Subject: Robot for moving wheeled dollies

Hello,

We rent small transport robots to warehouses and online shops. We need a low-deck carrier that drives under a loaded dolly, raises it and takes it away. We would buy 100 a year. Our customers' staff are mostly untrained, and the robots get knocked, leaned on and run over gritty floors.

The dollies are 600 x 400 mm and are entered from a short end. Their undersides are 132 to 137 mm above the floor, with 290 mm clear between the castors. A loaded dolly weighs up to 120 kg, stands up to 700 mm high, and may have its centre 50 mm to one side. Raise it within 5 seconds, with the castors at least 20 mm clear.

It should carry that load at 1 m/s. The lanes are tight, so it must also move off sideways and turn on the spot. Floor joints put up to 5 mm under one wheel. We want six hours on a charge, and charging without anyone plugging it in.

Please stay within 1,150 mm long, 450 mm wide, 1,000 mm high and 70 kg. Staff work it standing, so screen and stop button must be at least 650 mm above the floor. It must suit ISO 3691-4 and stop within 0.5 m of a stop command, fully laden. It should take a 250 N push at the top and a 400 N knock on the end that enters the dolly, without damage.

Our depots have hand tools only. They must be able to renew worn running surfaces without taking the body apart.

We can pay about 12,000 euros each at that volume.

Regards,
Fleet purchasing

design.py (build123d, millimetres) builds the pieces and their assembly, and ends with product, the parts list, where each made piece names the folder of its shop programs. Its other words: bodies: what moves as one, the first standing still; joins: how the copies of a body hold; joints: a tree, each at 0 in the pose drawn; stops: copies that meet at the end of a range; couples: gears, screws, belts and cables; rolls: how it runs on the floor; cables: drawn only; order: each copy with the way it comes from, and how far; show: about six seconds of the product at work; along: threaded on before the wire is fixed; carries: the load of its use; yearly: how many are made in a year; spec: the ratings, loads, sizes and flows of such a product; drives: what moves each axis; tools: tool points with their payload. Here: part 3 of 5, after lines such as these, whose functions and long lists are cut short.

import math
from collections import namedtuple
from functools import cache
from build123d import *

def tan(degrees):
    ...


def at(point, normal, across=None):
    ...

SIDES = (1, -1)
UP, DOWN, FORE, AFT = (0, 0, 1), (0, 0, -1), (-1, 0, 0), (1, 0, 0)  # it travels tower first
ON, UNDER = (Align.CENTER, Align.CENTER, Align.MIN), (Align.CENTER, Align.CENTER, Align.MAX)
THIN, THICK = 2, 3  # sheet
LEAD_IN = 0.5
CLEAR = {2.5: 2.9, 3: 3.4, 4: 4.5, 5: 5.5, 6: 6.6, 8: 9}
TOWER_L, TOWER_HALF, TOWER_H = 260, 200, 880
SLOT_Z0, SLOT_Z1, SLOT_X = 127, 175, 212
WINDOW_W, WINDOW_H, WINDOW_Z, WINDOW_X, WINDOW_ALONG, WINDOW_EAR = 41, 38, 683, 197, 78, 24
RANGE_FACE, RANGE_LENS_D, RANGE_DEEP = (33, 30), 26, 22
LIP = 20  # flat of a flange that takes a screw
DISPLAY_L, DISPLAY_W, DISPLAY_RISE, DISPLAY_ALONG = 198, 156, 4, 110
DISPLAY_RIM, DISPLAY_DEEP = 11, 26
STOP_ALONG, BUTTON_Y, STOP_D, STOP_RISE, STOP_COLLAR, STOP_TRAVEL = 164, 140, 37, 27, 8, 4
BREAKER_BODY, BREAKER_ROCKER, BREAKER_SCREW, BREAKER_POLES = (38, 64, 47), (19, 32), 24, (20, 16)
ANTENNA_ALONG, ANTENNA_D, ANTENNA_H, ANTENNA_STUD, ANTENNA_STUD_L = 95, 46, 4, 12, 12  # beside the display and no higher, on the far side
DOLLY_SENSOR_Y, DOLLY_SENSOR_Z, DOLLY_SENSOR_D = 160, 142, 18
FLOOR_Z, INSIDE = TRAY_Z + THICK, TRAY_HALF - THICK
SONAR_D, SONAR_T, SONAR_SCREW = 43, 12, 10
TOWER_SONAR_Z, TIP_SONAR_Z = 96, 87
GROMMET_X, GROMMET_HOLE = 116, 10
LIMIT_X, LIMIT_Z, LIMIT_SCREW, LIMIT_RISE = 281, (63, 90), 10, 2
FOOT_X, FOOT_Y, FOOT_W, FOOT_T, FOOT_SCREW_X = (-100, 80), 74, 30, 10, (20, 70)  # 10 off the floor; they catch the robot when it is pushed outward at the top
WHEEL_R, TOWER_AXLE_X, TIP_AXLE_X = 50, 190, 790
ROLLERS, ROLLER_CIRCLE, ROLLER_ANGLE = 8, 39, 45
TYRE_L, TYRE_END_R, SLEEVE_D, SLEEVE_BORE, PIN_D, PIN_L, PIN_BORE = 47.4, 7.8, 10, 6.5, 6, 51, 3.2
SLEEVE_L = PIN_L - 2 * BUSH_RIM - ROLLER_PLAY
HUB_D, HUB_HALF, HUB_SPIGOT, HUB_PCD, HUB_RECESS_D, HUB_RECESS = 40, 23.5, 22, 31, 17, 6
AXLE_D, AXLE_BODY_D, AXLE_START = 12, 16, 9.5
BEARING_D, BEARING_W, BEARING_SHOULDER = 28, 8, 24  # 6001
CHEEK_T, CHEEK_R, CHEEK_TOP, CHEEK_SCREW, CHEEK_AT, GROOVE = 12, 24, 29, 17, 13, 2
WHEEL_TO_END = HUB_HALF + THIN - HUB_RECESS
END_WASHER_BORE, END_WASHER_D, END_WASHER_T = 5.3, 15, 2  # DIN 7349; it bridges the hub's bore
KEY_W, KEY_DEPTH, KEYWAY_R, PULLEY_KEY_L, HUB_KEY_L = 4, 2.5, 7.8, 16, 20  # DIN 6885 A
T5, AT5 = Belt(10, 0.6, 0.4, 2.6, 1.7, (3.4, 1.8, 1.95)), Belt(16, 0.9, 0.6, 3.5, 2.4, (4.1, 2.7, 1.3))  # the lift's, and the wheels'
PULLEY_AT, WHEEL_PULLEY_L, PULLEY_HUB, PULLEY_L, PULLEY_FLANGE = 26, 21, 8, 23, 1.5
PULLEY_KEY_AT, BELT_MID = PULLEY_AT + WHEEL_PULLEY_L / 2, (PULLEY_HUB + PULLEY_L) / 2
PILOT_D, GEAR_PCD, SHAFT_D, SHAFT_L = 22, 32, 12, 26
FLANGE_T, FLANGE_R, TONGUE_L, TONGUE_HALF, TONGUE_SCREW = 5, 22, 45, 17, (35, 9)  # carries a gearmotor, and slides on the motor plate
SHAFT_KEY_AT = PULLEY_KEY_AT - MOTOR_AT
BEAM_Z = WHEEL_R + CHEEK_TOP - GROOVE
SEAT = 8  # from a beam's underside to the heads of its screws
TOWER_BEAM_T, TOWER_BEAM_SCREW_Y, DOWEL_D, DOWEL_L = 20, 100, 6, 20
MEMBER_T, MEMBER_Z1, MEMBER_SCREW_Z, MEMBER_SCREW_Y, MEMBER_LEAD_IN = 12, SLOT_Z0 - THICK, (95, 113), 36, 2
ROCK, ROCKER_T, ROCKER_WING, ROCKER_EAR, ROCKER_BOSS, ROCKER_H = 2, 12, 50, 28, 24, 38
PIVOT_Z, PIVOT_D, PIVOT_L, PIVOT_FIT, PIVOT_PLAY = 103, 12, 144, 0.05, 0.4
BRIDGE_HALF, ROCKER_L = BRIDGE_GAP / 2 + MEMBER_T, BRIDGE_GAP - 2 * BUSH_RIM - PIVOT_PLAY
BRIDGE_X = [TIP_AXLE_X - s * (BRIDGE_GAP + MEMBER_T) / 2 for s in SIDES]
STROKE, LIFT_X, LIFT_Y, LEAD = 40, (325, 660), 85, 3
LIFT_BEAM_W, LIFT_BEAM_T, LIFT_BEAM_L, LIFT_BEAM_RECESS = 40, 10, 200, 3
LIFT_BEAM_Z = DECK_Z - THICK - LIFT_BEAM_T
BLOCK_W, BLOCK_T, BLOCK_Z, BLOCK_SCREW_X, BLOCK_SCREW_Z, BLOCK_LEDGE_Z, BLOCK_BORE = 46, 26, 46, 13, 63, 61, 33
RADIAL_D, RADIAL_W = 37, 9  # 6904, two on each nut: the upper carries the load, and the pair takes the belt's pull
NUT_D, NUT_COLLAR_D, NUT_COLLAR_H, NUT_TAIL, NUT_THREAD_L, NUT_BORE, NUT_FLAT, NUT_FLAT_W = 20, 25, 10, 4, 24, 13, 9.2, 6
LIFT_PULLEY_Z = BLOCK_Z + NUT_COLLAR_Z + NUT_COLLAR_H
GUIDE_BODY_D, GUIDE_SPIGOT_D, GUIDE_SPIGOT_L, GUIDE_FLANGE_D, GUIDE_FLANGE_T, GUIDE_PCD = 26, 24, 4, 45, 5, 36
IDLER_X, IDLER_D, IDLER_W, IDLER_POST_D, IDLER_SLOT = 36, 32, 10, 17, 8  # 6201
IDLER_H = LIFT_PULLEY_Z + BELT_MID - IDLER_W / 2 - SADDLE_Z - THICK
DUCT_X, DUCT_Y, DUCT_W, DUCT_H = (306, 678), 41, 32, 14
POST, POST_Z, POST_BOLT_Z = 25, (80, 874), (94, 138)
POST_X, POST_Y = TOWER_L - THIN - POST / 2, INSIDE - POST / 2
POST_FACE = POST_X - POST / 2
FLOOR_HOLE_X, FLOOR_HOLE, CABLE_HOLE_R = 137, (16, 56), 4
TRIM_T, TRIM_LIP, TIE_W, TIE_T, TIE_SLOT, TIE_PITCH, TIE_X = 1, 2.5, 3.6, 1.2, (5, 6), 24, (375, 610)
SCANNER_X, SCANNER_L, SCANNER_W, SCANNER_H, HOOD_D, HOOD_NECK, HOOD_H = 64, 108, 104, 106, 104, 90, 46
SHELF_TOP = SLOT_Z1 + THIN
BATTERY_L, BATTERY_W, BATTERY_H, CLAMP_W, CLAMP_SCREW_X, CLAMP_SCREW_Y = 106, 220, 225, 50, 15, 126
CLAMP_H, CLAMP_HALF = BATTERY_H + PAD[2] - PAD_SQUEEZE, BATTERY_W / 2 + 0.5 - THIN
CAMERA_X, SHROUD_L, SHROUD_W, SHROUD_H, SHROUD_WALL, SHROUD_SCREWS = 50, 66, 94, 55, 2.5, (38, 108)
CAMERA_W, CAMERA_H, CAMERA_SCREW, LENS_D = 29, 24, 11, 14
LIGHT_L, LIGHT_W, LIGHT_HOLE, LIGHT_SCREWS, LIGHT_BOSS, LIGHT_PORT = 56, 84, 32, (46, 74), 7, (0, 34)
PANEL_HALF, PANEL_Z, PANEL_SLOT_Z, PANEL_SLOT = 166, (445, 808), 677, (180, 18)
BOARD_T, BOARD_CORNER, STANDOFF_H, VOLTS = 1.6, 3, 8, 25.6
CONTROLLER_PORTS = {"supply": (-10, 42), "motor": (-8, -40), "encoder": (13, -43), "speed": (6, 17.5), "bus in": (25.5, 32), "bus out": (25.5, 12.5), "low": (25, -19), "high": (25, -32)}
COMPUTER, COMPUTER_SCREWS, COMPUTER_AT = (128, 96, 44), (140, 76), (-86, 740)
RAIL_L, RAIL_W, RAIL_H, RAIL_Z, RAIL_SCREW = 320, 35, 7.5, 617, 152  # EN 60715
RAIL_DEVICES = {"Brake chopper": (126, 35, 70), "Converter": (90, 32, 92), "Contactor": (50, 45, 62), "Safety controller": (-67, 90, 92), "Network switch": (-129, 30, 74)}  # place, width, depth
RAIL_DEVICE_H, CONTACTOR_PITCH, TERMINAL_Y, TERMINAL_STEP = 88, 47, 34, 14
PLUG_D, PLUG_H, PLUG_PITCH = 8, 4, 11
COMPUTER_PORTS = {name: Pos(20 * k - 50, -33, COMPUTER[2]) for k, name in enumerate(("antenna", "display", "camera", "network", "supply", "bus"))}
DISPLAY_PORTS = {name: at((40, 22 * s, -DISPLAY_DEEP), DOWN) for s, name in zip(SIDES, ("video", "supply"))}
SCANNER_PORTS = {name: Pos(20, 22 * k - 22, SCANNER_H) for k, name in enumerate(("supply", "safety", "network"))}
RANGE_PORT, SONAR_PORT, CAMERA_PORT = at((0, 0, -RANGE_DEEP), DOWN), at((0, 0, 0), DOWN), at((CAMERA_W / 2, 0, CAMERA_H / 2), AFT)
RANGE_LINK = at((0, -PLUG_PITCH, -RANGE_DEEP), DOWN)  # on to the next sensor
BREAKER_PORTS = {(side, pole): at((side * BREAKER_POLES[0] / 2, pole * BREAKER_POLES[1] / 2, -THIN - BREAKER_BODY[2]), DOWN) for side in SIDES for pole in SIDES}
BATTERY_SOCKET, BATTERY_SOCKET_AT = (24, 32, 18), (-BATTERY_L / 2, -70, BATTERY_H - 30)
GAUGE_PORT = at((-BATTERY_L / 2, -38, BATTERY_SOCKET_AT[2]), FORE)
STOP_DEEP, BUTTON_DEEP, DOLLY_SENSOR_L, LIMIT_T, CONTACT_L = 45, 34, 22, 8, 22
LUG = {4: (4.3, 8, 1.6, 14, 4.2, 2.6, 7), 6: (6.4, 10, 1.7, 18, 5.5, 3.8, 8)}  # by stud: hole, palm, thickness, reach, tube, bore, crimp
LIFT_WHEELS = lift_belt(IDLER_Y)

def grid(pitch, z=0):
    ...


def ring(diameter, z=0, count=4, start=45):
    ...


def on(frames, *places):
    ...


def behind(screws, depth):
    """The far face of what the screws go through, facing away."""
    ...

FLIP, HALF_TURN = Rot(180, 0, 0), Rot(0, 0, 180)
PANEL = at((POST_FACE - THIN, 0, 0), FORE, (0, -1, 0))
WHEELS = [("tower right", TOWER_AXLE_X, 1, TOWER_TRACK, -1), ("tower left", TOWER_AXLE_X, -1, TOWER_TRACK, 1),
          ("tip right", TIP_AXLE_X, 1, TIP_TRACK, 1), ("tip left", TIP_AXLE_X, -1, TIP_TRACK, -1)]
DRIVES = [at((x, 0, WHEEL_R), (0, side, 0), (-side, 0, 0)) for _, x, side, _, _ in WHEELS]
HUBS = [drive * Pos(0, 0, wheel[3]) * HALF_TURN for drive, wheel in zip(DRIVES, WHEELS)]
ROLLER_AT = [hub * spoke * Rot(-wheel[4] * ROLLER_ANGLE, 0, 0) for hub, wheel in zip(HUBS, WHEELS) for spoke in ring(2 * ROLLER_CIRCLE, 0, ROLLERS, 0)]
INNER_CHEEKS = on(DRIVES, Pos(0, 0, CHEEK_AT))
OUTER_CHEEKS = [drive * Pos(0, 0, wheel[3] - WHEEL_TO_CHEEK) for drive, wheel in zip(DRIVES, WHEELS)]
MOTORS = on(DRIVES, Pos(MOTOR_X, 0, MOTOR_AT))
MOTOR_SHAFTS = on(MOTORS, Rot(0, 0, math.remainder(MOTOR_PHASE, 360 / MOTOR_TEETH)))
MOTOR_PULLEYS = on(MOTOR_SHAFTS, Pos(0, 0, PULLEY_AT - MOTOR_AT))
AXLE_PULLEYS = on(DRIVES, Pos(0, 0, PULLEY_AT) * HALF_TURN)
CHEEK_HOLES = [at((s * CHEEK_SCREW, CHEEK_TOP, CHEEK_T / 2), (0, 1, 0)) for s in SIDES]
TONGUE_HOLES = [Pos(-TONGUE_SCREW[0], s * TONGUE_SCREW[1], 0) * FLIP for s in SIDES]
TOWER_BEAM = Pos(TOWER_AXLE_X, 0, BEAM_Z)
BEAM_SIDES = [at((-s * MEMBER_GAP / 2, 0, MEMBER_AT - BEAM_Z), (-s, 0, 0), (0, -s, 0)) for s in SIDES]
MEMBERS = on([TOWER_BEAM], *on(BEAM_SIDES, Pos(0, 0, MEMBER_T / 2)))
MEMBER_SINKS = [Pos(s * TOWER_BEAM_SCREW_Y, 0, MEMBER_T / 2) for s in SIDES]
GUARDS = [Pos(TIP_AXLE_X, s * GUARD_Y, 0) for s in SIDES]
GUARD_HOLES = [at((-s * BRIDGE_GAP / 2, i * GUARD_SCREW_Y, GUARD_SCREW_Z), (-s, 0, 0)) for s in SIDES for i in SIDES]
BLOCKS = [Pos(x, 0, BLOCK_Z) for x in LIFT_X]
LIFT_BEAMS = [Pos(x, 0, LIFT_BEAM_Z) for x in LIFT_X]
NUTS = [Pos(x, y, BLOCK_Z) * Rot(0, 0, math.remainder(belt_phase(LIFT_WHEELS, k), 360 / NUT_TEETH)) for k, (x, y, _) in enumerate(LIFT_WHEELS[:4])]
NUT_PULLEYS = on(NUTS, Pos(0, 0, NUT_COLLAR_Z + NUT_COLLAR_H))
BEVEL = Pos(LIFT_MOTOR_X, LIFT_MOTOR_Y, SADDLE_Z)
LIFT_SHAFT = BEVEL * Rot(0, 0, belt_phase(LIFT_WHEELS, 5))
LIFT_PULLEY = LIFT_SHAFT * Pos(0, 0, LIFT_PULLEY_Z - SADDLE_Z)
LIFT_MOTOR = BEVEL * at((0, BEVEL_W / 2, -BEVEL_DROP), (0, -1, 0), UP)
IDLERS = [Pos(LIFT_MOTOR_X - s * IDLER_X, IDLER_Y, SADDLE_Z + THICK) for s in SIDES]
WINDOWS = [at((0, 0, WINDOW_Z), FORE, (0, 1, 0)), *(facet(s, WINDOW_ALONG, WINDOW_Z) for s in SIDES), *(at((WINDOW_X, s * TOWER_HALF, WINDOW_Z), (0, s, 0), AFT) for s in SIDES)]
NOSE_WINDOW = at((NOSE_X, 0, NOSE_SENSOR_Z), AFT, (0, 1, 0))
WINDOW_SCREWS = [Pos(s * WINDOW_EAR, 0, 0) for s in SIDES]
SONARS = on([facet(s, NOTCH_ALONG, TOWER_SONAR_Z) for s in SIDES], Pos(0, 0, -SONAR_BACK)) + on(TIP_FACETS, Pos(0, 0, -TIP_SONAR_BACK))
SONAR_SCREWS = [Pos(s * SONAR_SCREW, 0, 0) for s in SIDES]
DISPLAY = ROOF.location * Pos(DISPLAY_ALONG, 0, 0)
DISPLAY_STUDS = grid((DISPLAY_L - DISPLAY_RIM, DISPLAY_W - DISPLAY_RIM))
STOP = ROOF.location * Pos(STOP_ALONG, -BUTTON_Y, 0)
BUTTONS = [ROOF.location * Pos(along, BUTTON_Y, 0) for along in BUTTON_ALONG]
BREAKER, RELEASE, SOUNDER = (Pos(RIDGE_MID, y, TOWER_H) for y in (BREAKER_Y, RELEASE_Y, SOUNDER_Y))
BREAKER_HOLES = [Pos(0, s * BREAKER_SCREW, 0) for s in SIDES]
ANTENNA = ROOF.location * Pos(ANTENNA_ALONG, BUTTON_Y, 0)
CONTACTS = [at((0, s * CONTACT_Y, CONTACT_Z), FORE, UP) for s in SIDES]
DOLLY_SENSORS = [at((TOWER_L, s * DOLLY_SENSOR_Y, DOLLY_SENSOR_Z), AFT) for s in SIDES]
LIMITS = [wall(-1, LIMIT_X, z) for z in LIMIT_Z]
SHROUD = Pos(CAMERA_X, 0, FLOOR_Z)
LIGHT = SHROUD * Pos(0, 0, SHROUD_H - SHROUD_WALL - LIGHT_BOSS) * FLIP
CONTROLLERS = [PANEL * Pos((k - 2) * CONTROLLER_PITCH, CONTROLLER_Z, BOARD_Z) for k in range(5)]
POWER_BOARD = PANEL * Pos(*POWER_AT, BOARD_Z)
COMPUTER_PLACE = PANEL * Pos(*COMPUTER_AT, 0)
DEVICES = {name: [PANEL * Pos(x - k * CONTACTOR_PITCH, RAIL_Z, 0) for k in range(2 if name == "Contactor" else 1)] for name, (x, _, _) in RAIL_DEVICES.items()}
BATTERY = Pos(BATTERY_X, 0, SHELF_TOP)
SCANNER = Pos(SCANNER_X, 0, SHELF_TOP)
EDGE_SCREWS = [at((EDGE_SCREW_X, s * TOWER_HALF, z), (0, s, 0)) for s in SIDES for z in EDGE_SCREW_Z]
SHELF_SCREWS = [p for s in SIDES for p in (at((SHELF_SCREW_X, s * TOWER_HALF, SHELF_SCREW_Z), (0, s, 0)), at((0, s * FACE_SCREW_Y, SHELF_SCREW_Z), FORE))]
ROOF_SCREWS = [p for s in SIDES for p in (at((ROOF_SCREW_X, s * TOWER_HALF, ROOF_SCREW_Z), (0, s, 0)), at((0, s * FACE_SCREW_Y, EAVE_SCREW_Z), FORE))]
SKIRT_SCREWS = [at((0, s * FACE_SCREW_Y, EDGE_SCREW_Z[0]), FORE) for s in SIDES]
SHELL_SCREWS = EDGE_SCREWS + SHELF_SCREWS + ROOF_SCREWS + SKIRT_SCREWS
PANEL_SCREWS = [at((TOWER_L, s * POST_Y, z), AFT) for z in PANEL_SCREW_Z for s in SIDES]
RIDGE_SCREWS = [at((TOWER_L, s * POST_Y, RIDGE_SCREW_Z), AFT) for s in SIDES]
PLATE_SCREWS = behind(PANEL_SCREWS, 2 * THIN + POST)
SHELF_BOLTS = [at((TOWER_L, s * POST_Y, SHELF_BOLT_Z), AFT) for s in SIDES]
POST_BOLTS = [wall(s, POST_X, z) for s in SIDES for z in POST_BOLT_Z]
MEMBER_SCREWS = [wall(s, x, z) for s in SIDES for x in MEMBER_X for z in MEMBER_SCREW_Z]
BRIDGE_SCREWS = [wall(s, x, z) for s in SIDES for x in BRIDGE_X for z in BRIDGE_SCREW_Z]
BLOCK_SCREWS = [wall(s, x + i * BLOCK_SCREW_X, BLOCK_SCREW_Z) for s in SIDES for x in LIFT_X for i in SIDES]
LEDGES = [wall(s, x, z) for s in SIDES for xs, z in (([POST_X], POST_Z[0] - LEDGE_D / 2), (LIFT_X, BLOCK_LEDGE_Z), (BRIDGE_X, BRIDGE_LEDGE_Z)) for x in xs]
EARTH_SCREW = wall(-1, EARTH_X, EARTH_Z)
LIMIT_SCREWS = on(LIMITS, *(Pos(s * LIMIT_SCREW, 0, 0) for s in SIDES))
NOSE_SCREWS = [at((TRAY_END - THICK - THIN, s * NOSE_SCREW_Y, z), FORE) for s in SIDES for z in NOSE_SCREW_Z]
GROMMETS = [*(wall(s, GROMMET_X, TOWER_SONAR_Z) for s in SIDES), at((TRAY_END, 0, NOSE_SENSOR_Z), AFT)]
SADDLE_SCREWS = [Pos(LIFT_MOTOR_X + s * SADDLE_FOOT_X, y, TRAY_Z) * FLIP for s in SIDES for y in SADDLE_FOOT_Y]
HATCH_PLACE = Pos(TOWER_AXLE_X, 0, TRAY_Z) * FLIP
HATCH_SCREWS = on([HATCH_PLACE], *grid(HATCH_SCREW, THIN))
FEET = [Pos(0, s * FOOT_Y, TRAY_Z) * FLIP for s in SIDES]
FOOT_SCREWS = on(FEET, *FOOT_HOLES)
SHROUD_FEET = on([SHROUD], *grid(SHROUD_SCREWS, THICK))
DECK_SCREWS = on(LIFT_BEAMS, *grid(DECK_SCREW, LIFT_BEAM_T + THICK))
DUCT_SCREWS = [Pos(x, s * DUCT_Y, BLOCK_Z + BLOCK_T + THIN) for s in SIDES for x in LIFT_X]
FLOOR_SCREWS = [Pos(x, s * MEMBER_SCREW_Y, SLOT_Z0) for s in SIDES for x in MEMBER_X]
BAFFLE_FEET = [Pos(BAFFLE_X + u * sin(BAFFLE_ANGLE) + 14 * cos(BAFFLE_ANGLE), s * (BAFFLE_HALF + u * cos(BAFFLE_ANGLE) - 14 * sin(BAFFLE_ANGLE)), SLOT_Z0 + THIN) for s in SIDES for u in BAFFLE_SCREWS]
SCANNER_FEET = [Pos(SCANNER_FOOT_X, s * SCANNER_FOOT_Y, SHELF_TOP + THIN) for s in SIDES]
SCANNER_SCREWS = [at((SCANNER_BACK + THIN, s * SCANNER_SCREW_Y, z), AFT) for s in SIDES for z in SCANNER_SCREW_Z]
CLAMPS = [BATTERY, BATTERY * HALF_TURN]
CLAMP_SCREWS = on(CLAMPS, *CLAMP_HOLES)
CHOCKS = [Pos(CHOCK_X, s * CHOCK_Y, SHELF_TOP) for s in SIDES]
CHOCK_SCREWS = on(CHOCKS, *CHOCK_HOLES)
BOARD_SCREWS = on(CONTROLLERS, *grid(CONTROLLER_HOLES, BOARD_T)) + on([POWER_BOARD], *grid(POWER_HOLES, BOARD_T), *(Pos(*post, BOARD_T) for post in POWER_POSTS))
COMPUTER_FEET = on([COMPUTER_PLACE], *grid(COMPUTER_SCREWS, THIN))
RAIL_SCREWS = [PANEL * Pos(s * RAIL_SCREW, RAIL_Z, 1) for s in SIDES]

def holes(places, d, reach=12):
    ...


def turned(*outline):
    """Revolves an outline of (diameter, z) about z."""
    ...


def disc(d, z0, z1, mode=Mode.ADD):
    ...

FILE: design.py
@cache
def make_motor_shaft():
    with BuildPart() as shaft:
        turned((0, -11.9), (SHAFT_D, -11.9), (SHAFT_D, SHAFT_L - LEAD_IN), (SHAFT_D - 1, SHAFT_L), (0, SHAFT_L))
        with BuildSketch(Plane.YZ.offset(SHAFT_D / 2 - KEY_DEPTH)):
            with Locations((0, SHAFT_KEY_AT)):
                SlotOverall(PULLEY_KEY_L, KEY_W, rotation=90)
        extrude(amount=KEY_W, mode=Mode.SUBTRACT)
    return shaft.part


# ---------------------------------------------------------------- Sensors and controls
def sockets(*places):
    with Locations(*places):
        Cylinder(PLUG_D / 2, PLUG_H, align=ON)


def terminals(name):
    """A rail device's terminals: the upper row, then the lower."""
    _, width, depth = RAIL_DEVICES[name]
    count = width // PLUG_PITCH
    return [[Pos((k - (count - 1) / 2) * PLUG_PITCH, s * TERMINAL_Y, depth - TERMINAL_STEP) for k in range(count)] for s in SIDES]


@cache
def make_range_sensor():
    """z = 0 is the cover's outside."""
    with BuildPart() as case:
        with BuildSketch(Plane.XY.offset(0.5)):
            RectangleRounded(WINDOW_W - 0.6, WINDOW_H - 0.6, 1)
        extrude(amount=-RANGE_DEEP - 0.5)
        with BuildSketch(Plane.XY.offset(-THIN)):
            SlotOverall(2 * WINDOW_EAR + 7, 10)
        extrude(amount=-6)
        holes(WINDOW_SCREWS, 2.5)
        Box(*RANGE_FACE, 2, mode=Mode.SUBTRACT)
        sockets(RANGE_PORT, RANGE_LINK)
    return case.part


@cache
def make_range_face():
    with BuildPart() as face:
        with Locations((0, 0, -1)):
            Box(*RANGE_FACE, 1, align=ON)
        holes([Pos()], RANGE_LENS_D)
    return face.part


@cache
def make_range_lens():
    with BuildPart() as lens:
        turned((0, -1), (RANGE_LENS_D, -1), (RANGE_LENS_D, 1), (RANGE_LENS_D - 2, 2), (RANGE_LENS_D - 8, 2), (RANGE_LENS_D - 10, 1), (0, 1))
    return lens.part


@cache
def make_sonar():
    with BuildPart() as case:
        turned((0, 0), (SONAR_D, 0), (SONAR_D, SONAR_T - 1), (SONAR_D - 2, SONAR_T), (SONAR_D - 9, SONAR_T), (SONAR_D - 9, SONAR_T - 3), (0, SONAR_T - 3))
        holes(SONAR_SCREWS, 3, 7)
        sockets(SONAR_PORT)
    return case.part


@cache
def make_sonar_grille():
    with BuildPart() as grille:
        disc(SONAR_D - 9, SONAR_T - 3, SONAR_T - 1.5)
    return grille.part


@cache
def make_scanner():
    """Upside down, so that its window lies in the slot; z = 0 is the shelf."""
    with BuildPart() as scanner:
        with BuildSketch():
            RectangleRounded(SCANNER_L, SCANNER_W, 8)
        extrude(amount=SCANNER_H)
        holes([SCANNER.inverse() * screw for screw in SCANNER_SCREWS], 5, THIN + 8)
        sockets(*SCANNER_PORTS.values())
    return scanner.part


@cache
def make_scanner_hood():
    with BuildPart() as hood:
        turned((0, 0), (HOOD_NECK, 0), (HOOD_D, 6 - HOOD_H), (HOOD_D, 2 - HOOD_H), (HOOD_D - 4, -HOOD_H), (0, -HOOD_H))
    return hood.part


@cache
def make_camera():
    with BuildPart() as camera:
        Box(CAMERA_W, CAMERA_W, CAMERA_H, align=ON)
        disc(LENS_D, -14, 0)
        holes([Pos(s * CAMERA_SCREW, 0, 0) for s in SIDES], 3, 5)
        sockets(CAMERA_PORT)
    return camera.part


@cache
def make_display():
    with BuildPart() as display:
        with BuildSketch():
            RectangleRounded(DISPLAY_L, DISPLAY_W, 5)
        extrude(amount=DISPLAY_RISE)
        Box(DISPLAY_L - 2 * DISPLAY_RIM, DISPLAY_W - 2 * DISPLAY_RIM, DISPLAY_DEEP, align=UNDER)
        with Locations(*DISPLAY_STUDS):
            Cylinder(1.5, 8, align=UNDER)
        with Locations((0, 0, DISPLAY_RISE)):
            Box(DISPLAY_L - 6, DISPLAY_W - 6, 1, align=UNDER, mode=Mode.SUBTRACT)
        sockets(*DISPLAY_PORTS.values())
    return display.part


@cache
def make_display_glass():
    with BuildPart() as glass:
        with Locations((0, 0, DISPLAY_RISE)):
            Box(DISPLAY_L - 8, DISPLAY_W - 8, 1, align=UNDER)
    return glass.part


@cache
def make_stop_body():
    with BuildPart() as body:
        turned((0, 2), (18.2, 2), (18.2, STOP_COLLAR), (STOP_D - 6, STOP_COLLAR), (STOP_D - 3, 0), (22, 0), (22, -13), (21, -13), (21, -STOP_DEEP), (0, -STOP_DEEP))
    return body.part


@cache
def make_stop_head():
    under = STOP_COLLAR + STOP_TRAVEL
    with BuildPart() as head:
        turned((0, STOP_RISE), (STOP_D - 1, STOP_RISE), (STOP_D, under), (18, under), (18, 2 + STOP_TRAVEL), (0, 2 + STOP_TRAVEL))
        fillet(head.edges().filter_by(GeomType.CIRCLE).sort_by(Axis.Z)[-1], 2.5)
    return head.part


@cache
def make_push_button():
    with BuildPart() as button:
        turned((0, 2.5), (17, 2.5), (17, 1.5), (18, 1.5), (18, 2.5), (23, 2.5), (25, 0), (22, 0), (22, -13), (19, -13), (19, -BUTTON_DEEP), (0, -BUTTON_DEEP))
    return button.part


@cache
def make_key_switch():
    with BuildPart() as switch:
        add(make_push_button())
        with Locations((0, 0, 2.5)):  # the keyhole
            Box(2, 8, 10, align=UNDER, mode=Mode.SUBTRACT)
    return switch.part


@cache
def make_sounder():
    with BuildPart() as sounder:
        add(make_push_button())
        holes([Pos(0, 0, 2.5), *ring(10, 2.5, 6)], 2, 4)
    return sounder.part


@cache
def make_breaker():
    """z = 0 is the cover's outside."""
    with BuildPart() as breaker:
        with Locations((0, 0, -THIN)):
            Box(*BREAKER_BODY, align=UNDER)
            Box(*BREAKER_ROCKER, THIN + 1.5, align=ON)
        holes(BREAKER_HOLES, 3, THIN + 6)
        sockets(*BREAKER_PORTS.values())
    return breaker.part


@cache
def make_antenna():
    with BuildPart() as antenna:
        turned((0, ANTENNA_H), (ANTENNA_D - 4, ANTENNA_H), (ANTENNA_D, 0), (ANTENNA_STUD, 0), (ANTENNA_STUD, -ANTENNA_STUD_L), (0, -ANTENNA_STUD_L))
        fillet(antenna.edges().filter_by(GeomType.CIRCLE).sort_by(Axis.Z)[-1], 2)
    return antenna.part


@cache
def make_ring_nut(d):
    with BuildPart() as nut:
        with BuildSketch():
            RegularPolygon(d / 2 + 3, 6, major_radius=False)
            Circle(d / 2, mode=Mode.SUBTRACT)
        extrude(amount=4)
    return nut.part


@cache
def make_dolly_sensor():
    with BuildPart() as sensor:
        turned((0, 2.5), (22, 2.5), (23, 0), (DOLLY_SENSOR_D, 0), (DOLLY_SENSOR_D, -DOLLY_SENSOR_L), (0, -DOLLY_SENSOR_L))
    return sensor.part


@cache
def make_limit_switch():
    with BuildPart() as switch:
        with Locations((0, 0, -THICK)):
            Box(2 * LIMIT_SCREW + 8, 16, LIMIT_T, align=UNDER)
        disc(GROMMET_HOLE - 0.6, -THICK, LIMIT_RISE)
        holes([Pos(s * LIMIT_SCREW, 0, 0) for s in SIDES], 3)
    return switch.part


@cache
def make_battery():
    with BuildPart() as battery:
        with BuildSketch():
            RectangleRounded(BATTERY_L, BATTERY_W, 6)
        extrude(amount=BATTERY_H)
        fillet(battery.edges().group_by(Axis.Z)[-1], 3)
        with Locations(BATTERY_SOCKET_AT):
            Box(*BATTERY_SOCKET)
        sockets(GAUGE_PORT)
    return battery.part


@cache
def make_computer():
    length, width, height = COMPUTER
    with BuildPart() as computer:
        Box(length, width, height, align=ON)
        Box(COMPUTER_SCREWS[0] + 10, width, THIN, align=ON)
        with Locations((0, width / 2, height)):  # cooling fins
            with GridLocations(8, 0, 15, 1):
                Box(4, width - 30, 8, align=(Align.CENTER, Align.MAX, Align.MAX), mode=Mode.SUBTRACT)
        holes(grid(COMPUTER_SCREWS), CLEAR[4])
        sockets(*COMPUTER_PORTS.values())
    return computer.part


@cache
def make_rail():
    with BuildPart() as rail:
        with BuildSketch(Plane.YZ):
            half = [(13.5, 0), (13.5, RAIL_H - 1), (RAIL_W / 2, RAIL_H - 1), (RAIL_W / 2, RAIL_H), (12.5, RAIL_H), (12.5, 1)]
            Polygon(*half, *[(-y, z) for y, z in half[::-1]], align=None)
        extrude(amount=RAIL_L / 2, both=True)
        holes([Pos(s * RAIL_SCREW, 0, 0) for s in SIDES], CLEAR[4])
    return rail.part


@cache
def make_rail_device(name):
    """Its foot clips round the rail's lips; the terminals lie on the two shoulders."""
    _, width, depth = RAIL_DEVICES[name]
    half = [(RAIL_W / 2, RAIL_H), (RAIL_W / 2, RAIL_H - 1), (RAIL_W / 2 - 0.8, RAIL_H - 1), (RAIL_W / 2 - 0.8, 3), (RAIL_DEVICE_H / 2, 3), (RAIL_DEVICE_H / 2, depth - TERMINAL_STEP), (22.5, depth - TERMINAL_STEP), (22.5, depth)]
    with BuildPart() as device:
        with BuildSketch(Plane.YZ):
            Polygon(*half, *[(-y, z) for y, z in half[::-1]], align=None)
        extrude(amount=width / 2, both=True)
        sockets(*(place for row in terminals(name) for place in row))
    return device.part


# ---------------------------------------------------------------- Every copy's place
ALL_WINDOWS = [*WINDOWS, NOSE_WINDOW]
RADIAL = at((0, 0, 0), AFT, UP)
GUIDES = on(BLOCKS, Pos(0, 0, BLOCK_T))
PIVOT = at((TIP_AXLE_X, 0, PIVOT_Z), FORE, UP)
LIFT_BEAM_HOLES = on(LIFT_BEAMS, *(Pos(0, y, LIFT_BEAM_T) for y in (-LIFT_Y, 0, LIFT_Y)))
PLATES = on(HUBS, Pos(0, 0, HUB_HALF), FLIP * Pos(0, 0, HUB_HALF))
WHEEL_BEARINGS = [p for inner, outer in zip(INNER_CHEEKS, OUTER_CHEEKS) for p in (inner, outer * Pos(0, 0, CHEEK_T - BEARING_W))]
NUT_BEARINGS = [Pos(x, y, BLOCK_Z + z) for x, y, _ in LIFT_WHEELS[:4] for z in (BLOCK_T - RADIAL_W, 0)]
EARTH_LUG = EARTH_SCREW * Pos(0, 0, -THICK) * FLIP * HALF_TURN
CONTACT_LUGS = behind(CONTACTS, THIN + THICK + 1.6 + 5.2)  # between two nuts, so that no plastic lies in the contact's grip


def set_screw(pulleys, seat_r=AXLE_D / 2 - KEY_DEPTH + KEY_W, z=PULLEY_HUB / 2):
    return on(pulleys, Pos(seat_r + 6, 0, z) * RADIAL)


PLACES = {
    **{name: [Pos()] for name in ("Tray", "Deck", "Nose", "Corner bracket", "Shell", "Top panel", "Back panel", "Tower floor", "Baffle", "Shelf", "Scanner bracket", "Electronics plate", "Lift saddle")},
    "Hatch": [HATCH_PLACE],
    "Foot": FEET,
    "Foot screw": FOOT_SCREWS,
    "Deck mat": [Pos()],

    "Hatch screw": HATCH_SCREWS,
    "Tray nut": behind(SKIRT_SCREWS + HATCH_SCREWS, THIN + THICK) + behind(SHROUD_FEET, 2 * THICK) + behind(FOOT_SCREWS, FOOT_T + THICK),
    "Ledge dowel": on(LEDGES, FLIP),
    "Post": [Pos(POST_X, s * POST_Y, 0) for s in SIDES],
    "Hub": HUBS,
    "Right wheel plate": [p for k, p in enumerate(PLATES) if WHEELS[k // 2][4] > 0],
    "Left wheel plate": [p for k, p in enumerate(PLATES) if WHEELS[k // 2][4] < 0],
    "Plate screw": on(PLATES, *ring(HUB_PCD, THIN)),
    **{name: ROLLER_AT for name in ("Roller tyre", "Roller sleeve", "Roller pin")},
    "Roller bush": on(ROLLER_AT, Pos(0, 0, SLEEVE_L / 2), FLIP * Pos(0, 0, SLEEVE_L / 2)),
    "Roller screw": on(ROLLER_AT, Pos(0, 0, PIN_L / 2 + THIN)),
    "Roller nut": on(ROLLER_AT, FLIP * Pos(0, 0, PIN_L / 2 + THIN) * Rot(0, 0, 30)),
    "Wheel ring": on(OUTER_CHEEKS, Pos(0, 0, CHEEK_T)),
    "End washer": on(HUBS, Pos(0, 0, WHEEL_TO_END)),
    "End screw": on(HUBS, Pos(0, 0, WHEEL_TO_END + END_WASHER_T)),
    "Hub key": on(HUBS, Pos(AXLE_D / 2 - KEY_DEPTH, 0, 0) * RADIAL),
    "Long axle": on(DRIVES[:2], HALF_TURN),
    "Short axle": on(DRIVES[2:], HALF_TURN),
    "Pulley key": on(DRIVES, HALF_TURN * Pos(AXLE_D / 2 - KEY_DEPTH, 0, PULLEY_KEY_AT) * RADIAL),
    "Axle clip": on(INNER_CHEEKS, FLIP),
    "Axle pulley": AXLE_PULLEYS,
    "Axle set screw": set_screw(AXLE_PULLEYS, z=WHEEL_PULLEY_L / 2),
    "Wheel bearing inner ring": WHEEL_BEARINGS,
    "Wheel bearing outer ring": WHEEL_BEARINGS,
    "Motor plate": INNER_CHEEKS,
    "Bearing plate": OUTER_CHEEKS,
    "Cheek screw": [p for inner, outer in zip(INNER_CHEEKS, OUTER_CHEEKS) for p in on(on([inner, outer], *CHEEK_HOLES), Pos(0, 0, SEAT - GROOVE))],
    **{f"Wheel {part}": MOTORS for part in ("gearhead", "motor", "brake", "encoder")},
    "Wheel motor shaft": MOTOR_SHAFTS,
    "Motor flange": MOTORS,
    "Motor screw": on(MOTORS, *ring(GEAR_PCD, FLANGE_T)),
    "Flange screw": on(on(MOTORS, *TONGUE_HOLES), Pos(0, 0, CHEEK_T - FLANGE_T)),
    "Motor key": on([*MOTOR_SHAFTS, LIFT_SHAFT], Pos(SHAFT_D / 2 - KEY_DEPTH, 0, SHAFT_KEY_AT) * RADIAL),
    "Motor pulley": MOTOR_PULLEYS,
    "Lift pulley": [LIFT_PULLEY],
    "Motor set screw": set_screw(MOTOR_PULLEYS, z=WHEEL_PULLEY_L / 2) + set_screw([LIFT_PULLEY]),
    "Wheel belt": on(DRIVES, Pos(0, 0, PULLEY_KEY_AT - AT5.width / 2)),
    "Tower beam": [TOWER_BEAM],
    "Cross member": MEMBERS,
    "Tower beam dowel": on([TOWER_BEAM], *on(BEAM_SIDES, Pos(0, 0, -DOWEL_L / 2))),
    "Tower beam screw": on(MEMBERS, *MEMBER_SINKS),
    "Rocker": [Pos(TIP_AXLE_X, 0, BEAM_Z)],
    "Rocker bush": on([PIVOT, PIVOT * FLIP], Pos(0, 0, ROCKER_L / 2)),
    "Pivot pin": [PIVOT],
    "Pivot clip": on([PIVOT, PIVOT * FLIP], Pos(0, 0, BRIDGE_HALF)),
    "Tip bridge": [at((x, 0, PIVOT_Z), AFT, (0, 1, 0)) for x in BRIDGE_X],
    "Wheel guard": GUARDS,
    "Guard screw": on(GUARDS, *on(GUARD_HOLES, Pos(0, 0, MEMBER_T))),
    "Guard nut": behind(on(GUARDS, *GUARD_HOLES), THIN),
    "Member screw": MEMBER_SCREWS,
    "Bridge screw": BRIDGE_SCREWS,
    "Lift block": BLOCKS,
    "Block screw": BLOCK_SCREWS,
    "Lift nut": NUTS,
    "Nut clip": on(NUTS, FLIP),
    "Nut bearing inner ring": NUT_BEARINGS,
    "Nut bearing outer ring": NUT_BEARINGS,
    "Nut pulley": NUT_PULLEYS,
    "Nut set screw": set_screw(NUT_PULLEYS, NUT_FLAT),
    "Lift screw": [Pos(x, y, LIFT_BEAM_Z + LIFT_BEAM_RECESS) for x, y, _ in LIFT_WHEELS[:4]],
    "Guide post": on(LIFT_BEAMS, Pos(0, 0, LIFT_BEAM_RECESS)),
    "Guide sleeve": GUIDES,
    "Guide screw": on(GUIDES, *ring(GUIDE_PCD, GUIDE_FLANGE_T)),
    "Lift beam": LIFT_BEAMS,
    "Beam screw": LIFT_BEAM_HOLES,
    "Deck screw": DECK_SCREWS,
    "Lift gearhead": [BEVEL],
    **{f"Lift {part}": [LIFT_MOTOR] for part in ("motor", "brake", "encoder")},
    "Lift motor shaft": [LIFT_SHAFT],
    "Lift motor screw": on([BEVEL], *ring(GEAR_PCD, THICK)),
    "Saddle screw": SADDLE_SCREWS,
    "Saddle nut": behind(SADDLE_SCREWS, 2 * THICK),
    "Idler post": IDLERS,
    **{f"Idler {part} ring": on(IDLERS, Pos(0, 0, IDLER_H)) for part in ("inner", "outer")},
    "Idler washer": on(IDLERS, Pos(0, 0, IDLER_H + IDLER_W)),
    "Idler bolt": behind(IDLERS, THICK),
    "Idler nut": on(IDLERS, Pos(0, 0, IDLER_H + IDLER_W + 1.6)),
    "Lift belt": [Pos(0, 0, LIFT_PULLEY_Z + BELT_MID - T5.width / 2)],
    "Cable duct": [Pos(0, s * DUCT_Y, BLOCK_Z + BLOCK_T) for s in SIDES],
    "Duct screw": DUCT_SCREWS,
    "Cable tie": [Pos(x, s * DUCT_Y, BLOCK_Z + BLOCK_T + DUCT_H / 2) for s in SIDES for x in TIE_X],
    "Limit switch": LIMITS,
    "Limit screw": LIMIT_SCREWS,
    "Earth screw": [EARTH_SCREW],
    "Earth lug": [EARTH_LUG],
    "Earth nut": [EARTH_LUG * Pos(0, 0, LUG[4][2])],
    "Grommet": GROMMETS,
    "Nose screw": NOSE_SCREWS,
    "Nose nut": behind(NOSE_SCREWS, 2 * THIN + THICK),
    **{name: ALL_WINDOWS for name in ("Range sensor", "Range sensor face", "Range sensor lens")},
    "Range sensor screw": on(ALL_WINDOWS, *WINDOW_SCREWS),
    "Sonar": SONARS,
    "Sonar grille": SONARS,
    "Sonar screw": behind(on(SONARS[:2], *SONAR_SCREWS), THICK) + behind(on(SONARS[2:], *SONAR_SCREWS), THIN),
    "Shroud": [SHROUD],
    "Shroud screw": SHROUD_FEET,
    "Floor camera": [SHROUD * Pos(0, 0, SHROUD_H)],
    "Camera screw": behind(on([SHROUD], *(Pos(s * CAMERA_SCREW, 0, SHROUD_H) for s in SIDES)), SHROUD_WALL),
    "Light board": [LIGHT],
    "Light screw": on([LIGHT], *grid(LIGHT_SCREWS, BOARD_T)),
    "Contact": CONTACTS,
    "Contact bush": CONTACTS,
    "Contact washer": behind(CONTACTS, THIN + THICK),
    "Contact nut": behind(CONTACTS, THIN + THICK + 1.6),
    "Contact lug": CONTACT_LUGS,
    "Lug nut": on(CONTACT_LUGS, Pos(0, 0, LUG[6][2])),
    "Post bolt": POST_BOLTS,
    "Post nut": behind(POST_BOLTS, THICK + POST),
    "Floor screw": FLOOR_SCREWS,
    "Baffle screw": BAFFLE_FEET,
    "Floor nut": behind(BAFFLE_FEET, THIN + THICK),
    "Floor trim": [Pos(FLOOR_HOLE_X, 0, MEMBER_Z1)],
    "Shelf bolt": SHELF_BOLTS,
    "Back screw": PANEL_SCREWS + RIDGE_SCREWS,
    "Back panel nut": behind(EDGE_SCREWS, 2 * THIN),
    "Top panel nut": behind(ROOF_SCREWS, 2 * THIN),
    "Shelf nut": behind(SHELF_SCREWS + SCANNER_FEET + CHOCK_SCREWS, 2 * THIN),
    "Large shelf nut": behind(SHELF_BOLTS, 2 * THIN + POST) + behind(CLAMP_SCREWS, 2 * THIN),
    "Shell screw": SHELL_SCREWS,
    "Dolly sensor": DOLLY_SENSORS,
    "Dolly sensor nut": behind(DOLLY_SENSORS, THIN),
    "Scanner": [SCANNER],
    "Scanner hood": [SCANNER],
    "Scanner screw": SCANNER_SCREWS,
    "Scanner foot screw": SCANNER_FEET,
    "Battery": [BATTERY],
    "Battery clamp": CLAMPS,
    "Clamp screw": CLAMP_SCREWS,
    "Battery pad": on(CLAMPS, Pos(0, CLAMP_HALF - LIP / 2, BATTERY_H)),
    "Battery chock": CHOCKS,
    "Chock screw": CHOCK_SCREWS,
    "Electronics screw": PLATE_SCREWS,
    "Plate trim": [PANEL * Pos(0, PANEL_SLOT_Z, -THIN)],
    "Standoff": on(BOARD_SCREWS, Pos(0, 0, -BOARD_T - STANDOFF_H)),
    "Board screw": BOARD_SCREWS,
    "Controller board": CONTROLLERS,
    "Power board": [POWER_BOARD],
    "Computer": [COMPUTER_PLACE],
    "Rail": [PANEL * Pos(0, RAIL_Z, 0)],
    "Equipment screw": COMPUTER_FEET + RAIL_SCREWS,
    "Equipment nut": behind(COMPUTER_FEET, 2 * THIN) + behind(RAIL_SCREWS, THIN + 1),
    **DEVICES,
    "Display": [DISPLAY],
    "Display glass": [DISPLAY],
    "Display nut": behind(on([DISPLAY], *DISPLAY_STUDS), THIN),
    "Stop button": [STOP],
    "Stop button head": [STOP],
    "Reset button": BUTTONS[:1],
    "Power button": BUTTONS[1:],
    "Release switch": [RELEASE],
    "Sounder": [SOUNDER],
    "Button nut": behind([STOP, *BUTTONS, RELEASE, SOUNDER], THIN),
    "Breaker": [BREAKER],
    "Breaker screw": on([BREAKER], *BREAKER_HOLES),
    "Antenna": [ANTENNA],
    "Antenna nut": behind([ANTENNA], THIN),
}


# ---------------------------------------------------------------- Names of copies
def copies(name, *numbers):
    """The copies of a piece with these numbers, from 0; all of them if none is given."""
    return [f"{name}-{k + 1}" for k in numbers or range(len(PLACES[name]))]


def share(name, k, parts=4):
    each = len(PLACES[name]) // parts
    return copies(name, *range(k * each, (k + 1) * each))


def shares(k, *names, parts=4):
    return [copy for name in names for copy in share(name, k, parts)]


def every(*names):
    return [copy for name in names for copy in copies(name)]


def place_of(copy):
    name, _, number = copy.rpartition("-")
    return PLACES[name][int(number) - 1]


def way(place, sign=1):
    return [round(sign * v, 6) for v in place.z_axis.direction]


def axle_of(k):
    return copies("Long axle" if k < 2 else "Short axle", k % 2)[0]


def plates_of(k):
    return share("Right wheel plate" if WHEELS[k][4] > 0 else "Left wheel plate", k // 2, 2)


def hinge(name, carrier, place, **more):
    return {"name": name, "type": "hinge", "on": carrier, "moves": name, "at": list(place.position), "axis": way(place), **more}


# ---------------------------------------------------------------- What moves
WHEEL_NAMES = [f"{wheel[0]} wheel" for wheel in WHEELS]
SHAFT_NAMES = [f"{wheel[0]} motor" for wheel in WHEELS]
MOTOR_PARTS = ("gearhead", "motor", "brake", "encoder")
BODIES = {
    "chassis": ["Tray-1"],
    "rocker": every("Rocker", "Rocker bush") + shares(1, "Motor plate", "Bearing plate", "Cheek screw", "Wheel bearing outer ring", "Motor flange", "Flange screw", "Motor screw", "Wheel belt",
                                                      *(f"Wheel {part}" for part in MOTOR_PARTS), parts=2),
    "deck": every("Deck", "Deck mat", "Deck screw", "Lift beam", "Beam screw", "Lift screw", "Guide post"),
    "lift motor": ["Lift motor shaft-1", "Motor key-5", "Lift pulley-1", "Motor set screw-5"],
    "stop button": ["Stop button head-1"],
}
JOINTS = [
    {"name": "lift", "type": "slide", "on": "chassis", "moves": "deck", "at": [LIFT_X[0], 0, LIFT_BEAM_Z], "axis": UP, "range": [0, STROKE]},
    hinge("rocker", "chassis", PIVOT, range=[-ROCK, ROCK], holds_by="load"),  # an uneven floor swings it: 6 mm under one tip wheel leaves all four down
    hinge("lift motor", "chassis", BEVEL),
    {"name": "stop button", "type": "slide", "on": "chassis", "moves": "stop button", "at": list(STOP.position), "axis": way(STOP, -1), "range": [0, STOP_TRAVEL], "holds_by": ["Stop button-1", "Stop button head-1"]},
]
# The motor turns the nuts and the nuts raise the deck; the couples run the other way, from the driven axis
COUPLES = [{"follows": f"nut {k}", "drive": "lift", "ratio": -360 / LEAD, "between": [f"Lift nut-{k}", f"Lift screw-{k}"]} for k in (1, 2, 3, 4)]
COUPLES += [{"follows": "lift motor", "drive": "nut 1", "between": ["Lift pulley-1", "Nut pulley-1"], "belt": "Lift belt-1"}]
for k, (wheel, shaft) in enumerate(zip(WHEEL_NAMES, SHAFT_NAMES)):
    carrier = "chassis" if k < 2 else "rocker"
    BODIES[wheel] = [axle_of(k), *plates_of(k), *shares(k, "Hub", "Plate screw", "Roller pin", "Roller screw", "Roller nut", "Wheel ring", "End washer", "End screw", "Hub key", "Pulley key", "Axle clip", "Axle pulley", "Axle set screw", "Wheel bearing inner ring")]
    BODIES[shaft] = copies("Wheel motor shaft", k) + copies("Motor key", k) + copies("Motor pulley", k) + copies("Motor set screw", k)
    BODIES[f"nut {k + 1}"] = shares(k, "Lift nut", "Nut clip", "Nut bearing inner ring", "Nut pulley", "Nut set screw")
    JOINTS += [{**hinge(wheel, carrier, HUBS[k]), "axis": [0, 1, 0]}, {**hinge(shaft, carrier, MOTORS[k]), "axis": [0, 1, 0]}, hinge(f"nut {k + 1}", "chassis", NUTS[k])]
    COUPLES.append({"follows": shaft, "drive": wheel, "between": [f"Motor pulley-{k + 1}", f"Axle pulley-{k + 1}"], "belt": f"Wheel belt-{k + 1}"})
    if k:
        COUPLES.append({"follows": f"nut {k + 1}", "drive": "nut 1", "between": [f"Nut pulley-{k + 1}", "Nut pulley-1"], "belt": "Lift belt-1"})
for k, place in enumerate(ROLLER_AT):
    BODIES[f"roller {k + 1}"] = shares(k, "Roller tyre", "Roller sleeve", "Roller bush", parts=len(ROLLER_AT))
    JOINTS.append(hinge(f"roller {k + 1}", WHEEL_NAMES[k // ROLLERS], place))
for k, place in enumerate(PLACES["Idler outer ring"]):
    BODIES[f"idler {k + 1}"] = copies("Idler outer ring", k)
    JOINTS.append(hinge(f"idler {k + 1}", "chassis", place))
    COUPLES.append({"follows": f"idler {k + 1}", "drive": "lift motor", "between": [f"Idler outer ring-{k + 1}", "Lift pulley-1"], "belt": "Lift belt-1", "crossed": True})

JOINS = [[tyre, sleeve, "overmould"] for tyre, sleeve in zip(copies("Roller tyre"), copies("Roller sleeve"))]
PRESSED = {"Tray nut": "Tray", "Floor nut": "Tower floor", "Saddle nut": "Lift saddle", "Nose nut": "Nose", "Back panel nut": "Back panel", "Top panel nut": "Top panel", "Shelf nut": "Shelf", "Large shelf nut": "Shelf",
           "Equipment nut": "Electronics plate", "Standoff": "Electronics plate", "Rocker bush": "Rocker", "Ledge dowel": "Tray", "Tower beam dowel": "Tower beam"}
JOINS += [[copy, f"{host}-1", "press"] for name, host in PRESSED.items() for copy in copies(name)]
JOINS += [[bush, f"Roller sleeve-{k // 2 + 1}", "press"] for k, bush in enumerate(copies("Roller bush"))] + [[nut, f"Wheel guard-{k // 4 + 1}", "press"] for k, nut in enumerate(copies("Guard nut"))]
JOINS += [["Display glass-1", "Display-1", "glue"], ["Deck mat-1", "Deck-1", "glue"]] + [[pad, "Battery-1", "glue"] for pad in copies("Battery pad")]
JOINS += [[device, "Rail-1", "snap"] for device in every(*RAIL_DEVICES)] + [[grommet, "Tray-1", "snap"] for grommet in copies("Grommet")]
JOINS += [["Floor trim-1", "Tower floor-1", "snap"], ["Plate trim-1", "Electronics plate-1", "snap"]] + [[tie, f"Cable duct-{k // 2 + 1}", "tie"] for k, tie in enumerate(copies("Cable tie"))]
for screws, hosts in (("Plate screw", copies("Hub")), ("End screw", every("Long axle", "Short axle")), ("Axle set screw", copies("Axle pulley")),
                      ("Motor set screw", every("Motor pulley", "Lift pulley")), ("Nut set screw", copies("Nut pulley"))):
    JOINS += [[screw, host, "glue"] for k, host in enumerate(hosts) for screw in share(screws, k, len(hosts))]
for k in range(4):
    JOINS += [[inner, axle_of(k), "press"] for inner in share("Wheel bearing inner ring", k)] + [[inner, f"Lift nut-{k + 1}", "press"] for inner in share("Nut bearing inner ring", k)]


# ---------------------------------------------------------------- Order of assembly
def put(names, direction=None, travel=None):
    return {"put": list(names), **({"from": list(direction), "travel": travel} if direction else {})}


def fit(names, travel=25, sign=1):
    """Screws, nuts and the like, each along its own axis; those that come the same way share a step."""
    ways = {}
    for copy in names:
        ways.setdefault(tuple(v + 0.0 for v in way(place_of(copy), sign)), []).append(copy)
    return [put(group, direction, travel) for direction, group in ways.items()]


def built(name, steps, direction, travel):
    """A group that is built aside and then brought in."""
    return [{"group": name, "steps": steps}, put([f"@{name}"], direction, travel)]


def wheel_steps(k):
    steps = [put(share("Hub", k)), *fit(plates_of(k), 20), *fit(share("Plate screw", k))]
    for n in range(k * ROLLERS, (k + 1) * ROLLERS):
        roller = [put(copies("Roller sleeve", n)), *fit(copies("Roller tyre", n), 55),
                  *fit(copies("Roller bush", 2 * n, 2 * n + 1), 10), *fit(copies("Roller pin", n), 55)]
        steps += built(f"roller {n + 1}", roller, ROLLER_AT[n].x_axis.direction, 30) + fit(copies("Roller screw", n), 65) + fit(copies("Roller nut", n), 12)
    return steps


def drive_steps(k):
    out, inward = way(DRIVES[k]), way(DRIVES[k], -1)
    inner, outer = (copies("Wheel bearing outer ring", n) + copies("Wheel bearing inner ring", n) for n in (2 * k, 2 * k + 1))
    shaft = [put([axle_of(k)]), *fit(share("Pulley key", k)), put(share("Axle pulley", k), inward, 45), *fit(share("Axle set screw", k))]
    motor = [put(shares(k, *(f"Wheel {part}" for part in (*MOTOR_PARTS, "motor shaft")))), put(share("Motor flange", k), out, 30), *fit(share("Motor screw", k)),
             *fit(copies("Motor key", k), 10), put(copies("Motor pulley", k), out, 25), *fit(copies("Motor set screw", k))]
    return [put(share("Motor plate", k)), put(inner, inward, 15), *built(f"axle {k + 1}", shaft, out, 45), put(share("Axle clip", k), inward, 10),
            *built(f"motor {k + 1}", motor, DRIVES[k].x_axis.direction, 30), *fit(share("Flange screw", k), 15),
            {"put": share("Wheel belt", k), "in_place": "wound"},  # laid on with the flange pushed in; the flange is then levered out and its screws are tightened
            *built(f"outer cheek {k + 1}", [put(share("Bearing plate", k)), put(outer, out, 15)], out, 70),
            put(share("Wheel ring", k), out, 55), *fit(share("Hub key", k), 10), *built(f"wheel {k + 1}", wheel_steps(k), out, 55), *fit(share("End washer", k)), *fit(share("End screw", k))]


def hung_drives(pair):
    return [step for k in pair for step in built(f"drive {k + 1}", drive_steps(k), DOWN, 70) + fit(share("Cheek screw", k), 45)]


def wheel_house_steps():
    guards = [step for k in range(2) for step in built(f"guard {k + 1}", [put(copies("Wheel guard", k)), *fit(share("Guard nut", k, 2), 5)], AFT, 10)]
    return [put(["Tip bridge-1"]), *guards, put(["Tip bridge-2"], AFT, 10), *fit(copies("Guard screw"))]


def block_steps(k):
    steps = [put(copies("Lift block", k))]
    for n in ((2, 3), (0, 1))[k]:
        upper, lower = (copies("Nut bearing outer ring", m) + copies("Nut bearing inner ring", m) for m in (2 * n, 2 * n + 1))
        steps += [*built(f"lift nut {n + 1}", [put(share("Lift nut", n)), put(upper, DOWN, 35)], UP, 40), put(lower, DOWN, 15),
                  put(share("Nut clip", n), DOWN, 10), put(share("Nut pulley", n), UP, 30), *fit(share("Nut set screw", n), 10),
                  {**put(share("Lift screw", n), UP, 66), "lead": LEAD, "at": list(NUTS[n].position)}]
    return steps + built(f"guide {k + 1}", [put(copies("Guide sleeve", k)), put(copies("Guide post", k), DOWN, 50)], UP, 60) + fit(share("Guide screw", k, 2), 50)


def sensor_steps(names, screws, numbers, sign):
    return [step for k in numbers for step in [put([f"{name}-{k + 1}" for name in names], way(PLACES[names[0]][k], sign), 20), *fit(copies(screws, 2 * k, 2 * k + 1), 12)]]


def range_steps(*numbers):
    return sensor_steps(("Range sensor", "Range sensor face", "Range sensor lens"), "Range sensor screw", numbers, -1)


def sonar_steps(*numbers):
    return sensor_steps(("Sonar", "Sonar grille"), "Sonar screw", numbers, 1)


# Clinch nuts are pressed in before the sheets are coated, not at these steps
ORDER = [
    put(["Tray-1"]), *fit(copies("Tray nut"), 5), *fit(copies("Ledge dowel"), 10, -1), *fit(copies("Grommet"), 10), *fit(copies("Limit switch"), 15, -1), *fit(copies("Limit screw")),
    *fit(copies("Earth screw")), *fit(copies("Earth lug"), 12), *fit(copies("Earth nut"), 12),
    *built("floor camera", [put(["Shroud-1"]), put(["Floor camera-1"], UP, 20), *fit(copies("Camera screw"), 60), put(["Light board-1"], DOWN, 55), *fit(copies("Light screw"), 55)], UP, 110),
    *fit(copies("Shroud screw")), *fit(copies("Contact bush")), *fit(copies("Contact")), *fit(copies("Contact washer"), 20), *fit(copies("Contact nut"), 20),
    *fit(copies("Contact lug"), 15), *fit(copies("Lug nut"), 15),
    *built("tip axle", [put(["Rocker-1"]), *fit(copies("Rocker bush")), *hung_drives((2, 3)), *built("wheel house", wheel_house_steps(), UP, 95), *fit(["Pivot pin-1"], 150), *fit(copies("Pivot clip"), 10)], UP, 130),
    *fit(copies("Bridge screw")),
    *built("tower axle", [put(["Tower beam-1"]), *fit(copies("Tower beam dowel"), 15), *hung_drives((0, 1)), *fit(copies("Cross member"), 15), *fit(copies("Tower beam screw"), 30)], UP, 160),
    *fit(copies("Member screw")), *fit(copies("Hatch"), 10), *fit(copies("Hatch screw"), 12), *fit(copies("Foot"), 15), *fit(copies("Foot screw")),
    *built("nose", [put(["Nose-1"]), *fit(copies("Nose nut"), 5), *range_steps(5)], AFT, 20),
    *built("corner sensors", [put(["Corner bracket-1"]), *sonar_steps(2, 3)], UP, 60), *fit(copies("Nose screw"), 70),
    *built("lift drive", [put(["Lift saddle-1"]), *fit(copies("Saddle nut"), 5), put(every(*(f"Lift {part}" for part in (*MOTOR_PARTS, "motor shaft"))), DOWN, 60), *fit(copies("Lift motor screw")), *fit(["Motor key-5"], 10),
                          *fit(["Lift pulley-1"]), *fit(["Motor set screw-5"], 10), *fit(copies("Idler bolt"), 45), *fit(copies("Idler post"), 40),
                          *(put(shares(k, "Idler outer ring", "Idler inner ring", parts=2), UP, 25) for k in range(2)), *fit(copies("Idler washer")), *fit(copies("Idler nut"))], UP, 100),
    *fit(copies("Saddle screw"), 12), *built("tower lift block", block_steps(0), UP, 100), *built("tip lift block", block_steps(1), UP, 100), *fit(copies("Block screw")),
    put(copies("Cable duct"), UP, 50), *fit(copies("Duct screw")), {"put": copies("Cable tie"), "in_place": "tied"},
    {"put": ["Lift belt-1"], "in_place": "wound"},  # the idlers are pushed against it, and their nuts tightened from above
    put(copies("Lift beam"), UP, 20), *fit(copies("Beam screw")),
    put(copies("Post"), UP, 80), *fit(copies("Post bolt"), 45), *fit(copies("Post nut"), 15),
    *built("tower floor", [put(["Tower floor-1"]), *fit(copies("Floor nut"), 5), *fit(copies("Floor trim"), 10), *sonar_steps(0, 1)], UP, 60), *fit(copies("Floor screw")), put(["Baffle-1"], UP, 20), *fit(copies("Baffle screw")),
    *built("back panel", [put(["Back panel-1"]), *fit(copies("Back panel nut"), 5)], UP, 870), *fit(copies("Back screw", 0, 1, 2, 3)), *fit(copies("Dolly sensor"), 30), *fit(copies("Dolly sensor nut"), 24),
    *built("shelf", [put(["Shelf-1"]), *fit(every("Shelf nut", "Large shelf nut"), 5), put(["Scanner bracket-1"], UP, 30), *fit(copies("Scanner foot screw")),
                     put(copies("Battery chock"), UP, 30), *fit(copies("Chock screw")),
                     put(every("Scanner", "Scanner hood"), FORE, 130), *fit(copies("Scanner screw"))], UP, 60), *fit(copies("Shelf bolt"), 40),
    *built("electronics", [put(["Electronics plate-1"]), *fit(copies("Standoff"), 12, -1), *fit(copies("Equipment nut"), 5), *fit(copies("Plate trim"), 10), put(every("Controller board", "Power board", "Computer", "Rail"), FORE, 20),
                           *fit(every("Board screw", "Equipment screw")), put(every(*RAIL_DEVICES), FORE, 20)], FORE, 40), *fit(copies("Electronics screw")),
    put(["Battery-1"], (0, -1, 0), 320), put(copies("Battery pad"), UP, 10),
    *({"put": [clamp], "path": [[0, 0, 5], [0, 100 * s, 0]]} for clamp, s in zip(copies("Battery clamp"), SIDES)), *fit(copies("Clamp screw")),
    *built("top panel", [put(["Top panel-1"]), *fit(copies("Top panel nut"), 5), put(every("Display", "Display glass"), way(DISPLAY), 35), *fit(copies("Display nut"), 12),
                         put(every("Stop button", "Stop button head"), way(STOP), 55), *fit(every("Reset button", "Power button", "Release switch", "Sounder", "Antenna"), 40),
                         *fit(every("Button nut", "Antenna nut"), 50), *fit(copies("Breaker"), 30, -1), *fit(copies("Breaker screw"))], UP, 150),
    *fit(copies("Back screw", 4, 5)),
    *built("shell", [put(["Shell-1"]), *range_steps(0, 1, 2, 3, 4)], FORE, 280), *fit(copies("Shell screw")),
    *built("covered deck", [put(["Deck-1"]), put(["Deck mat-1"], UP, 10)], UP, 70), *fit(copies("Deck screw")),
]


# ---------------------------------------------------------------- Wiring
# Pack, 25.6 V, 60 A: battery -> two-pole 32 A breaker in the ridge -> power board. Its gauge reports charge, current and temperature on CAN, and so whether the dock charges.
# Drive rail, 25.6 V, 26 A peak: power board -> contactor 1 -> contactor 2 -> power board -> five 10 A fuses -> the bridges of the five controller boards.
#   Contactor 1 closes 0.3 s first and charges the rail through 22 ohm. The brake chopper holds the rail at 31 V at most, whether the contactors are open or shut.
# Auxiliary rail, 24 V, 4 A: 7.5 A fuse -> latching power button -> converter -> computer, display, network switch, safety controller, scanner, camera light, 5 V converter,
#   and the controllers' logic, which keeps its counts through a stop. With the button out, the contactors are open as well. Camera and antenna plug into the computer.
# Brake rail, 24 V, 1.3 A: auxiliary rail -> a second pole of each contactor -> bus cable -> the five coils. No motor feeds it, so either contactor drops every brake, with no software.
#   A two-way suppressor across the rail takes the coils' current when a contact opens, and lets the brakes fall in at once.
#   The release key lifts the brakes from the pack through a 3 A fuse, so that a dead robot can be pushed; its NC contact keeps the contactors open meanwhile.
# The safety controller opens both contactors on the stop button (2 NC), and waits for the reset button; on the scanner, and starts again by itself 2 s after the field is clear;
#   and on overspeed, which it reads from the four wheel encoders: 1 m/s tower first, 0.3 m/s nose first, 0.15 m/s sideways. It sounds before each start and through each of those slow moves.
# Sensor rail, 5 V, 1.5 A, from the power board's converter, with CAN in the same cable: six range sensors, four sonars, two dolly sensors.
#   The shell's five range sensors are chained on the bench; one lead with a service loop plugs in while the shell stands 280 off.
# Controller boards, 6.5 A peak each, chained by the bus cable (24 V, CAN, brake rail, release); one cable to the motor and its brake, one to the encoder:
#   1 tower left, 2 tip left, 3 tip right, 4 tower right, 5 lift, which reads the two limit switches and leaves its speed and bus out sockets free. The tip motors' leads part at plugs at the ducts' ends.
# A cable with several cores is drawn as one, to one terminal; its plugs, and the ties on the floor and in the slots of shelf and plate, are not drawn
POWER_WIRE, MOTOR_CABLE, DATA_CABLE, LEAD_CABLE, THIN_WIRE, CABLE_BEND = 5, 5, 4, 3, 1.8, 3.4  # diameters; the bend in diameters
RISER_X, BACK_RISER_X = POST_FACE + 5, TOWER_L - 8  # two rows between the posts: to the controllers, and on up to the power board
TUNNEL_Z, DUCT_Z, LOW_Z, FLOOR_RUN_Z, BASEMENT_Z = SLOT_Z0 + 14, BLOCK_Z + BLOCK_T + 7.5, FLOOR_Z + 5, FLOOR_Z + 1.7, TOWER_SONAR_Z + 2
SHELF_RUN_Z, LAYER_X, LAYER_STEP = SHELF_TOP + BATTERY_H + 14, POST_FACE - 40, 6  # over the battery; layers in front of the plate
SECOND_WIRE = (POWER_WIRE + THIN_WIRE) / 2  # a thin lead beside a power lead under one clamp
LOOP_X, LOOP_Y, LOOP_Z = 165, -160, 470  # the shell's service loop
RED, BLACK_WIRE, GREY, GREEN = "red rubber", "black rubber", "grey rubber", "green rubber"


def cable(d, start, corners, end, finish=GREY, first="chassis"):
    """From one terminal to another in straight runs with rounded corners; each terminal's z points along its lead."""
    points = [start.position, *map(Vector, corners), end.position]
    heads = [(b - a).normalized() for a, b in zip(points, points[1:])]
    stations = [(points[0], heads[0])]
    for corner, old, new in zip(points[1:], heads, heads[1:]):
        if reach := round(CABLE_BEND * d * tan(old.get_angle(new) / 2), 1):
            stations += [(corner - old * reach, old), (corner + new * reach, new)]
    stations.append((points[-1], heads[-1]))
    return {"d": d, "finish": finish, "through": [[first if k < 2 else "chassis", [round(v, 2) for v in p], [round(v, 4) for v in head]] for k, (p, head) in enumerate(stations)]}


def out(terminal, length):
    return tuple((terminal * Pos(0, 0, length)).position)


def before(terminal, layer):
    """The point in front of a terminal on the electronics plate, in one of the layers."""
    return LAYER_X - layer * LAYER_STEP, terminal.position.Y, terminal.position.Z


def plug(unit_place, socket_place):
    return unit_place * socket_place * Pos(0, 0, PLUG_H)


def barrel(lug, d):
    reach, tube = LUG[d][3:5]
    return lug * at((reach, 0, tube / 2), AFT)


def controller(k, name):
    return CONTROLLERS[k] * Pos(*CONTROLLER_PORTS[name], BOARD_T)
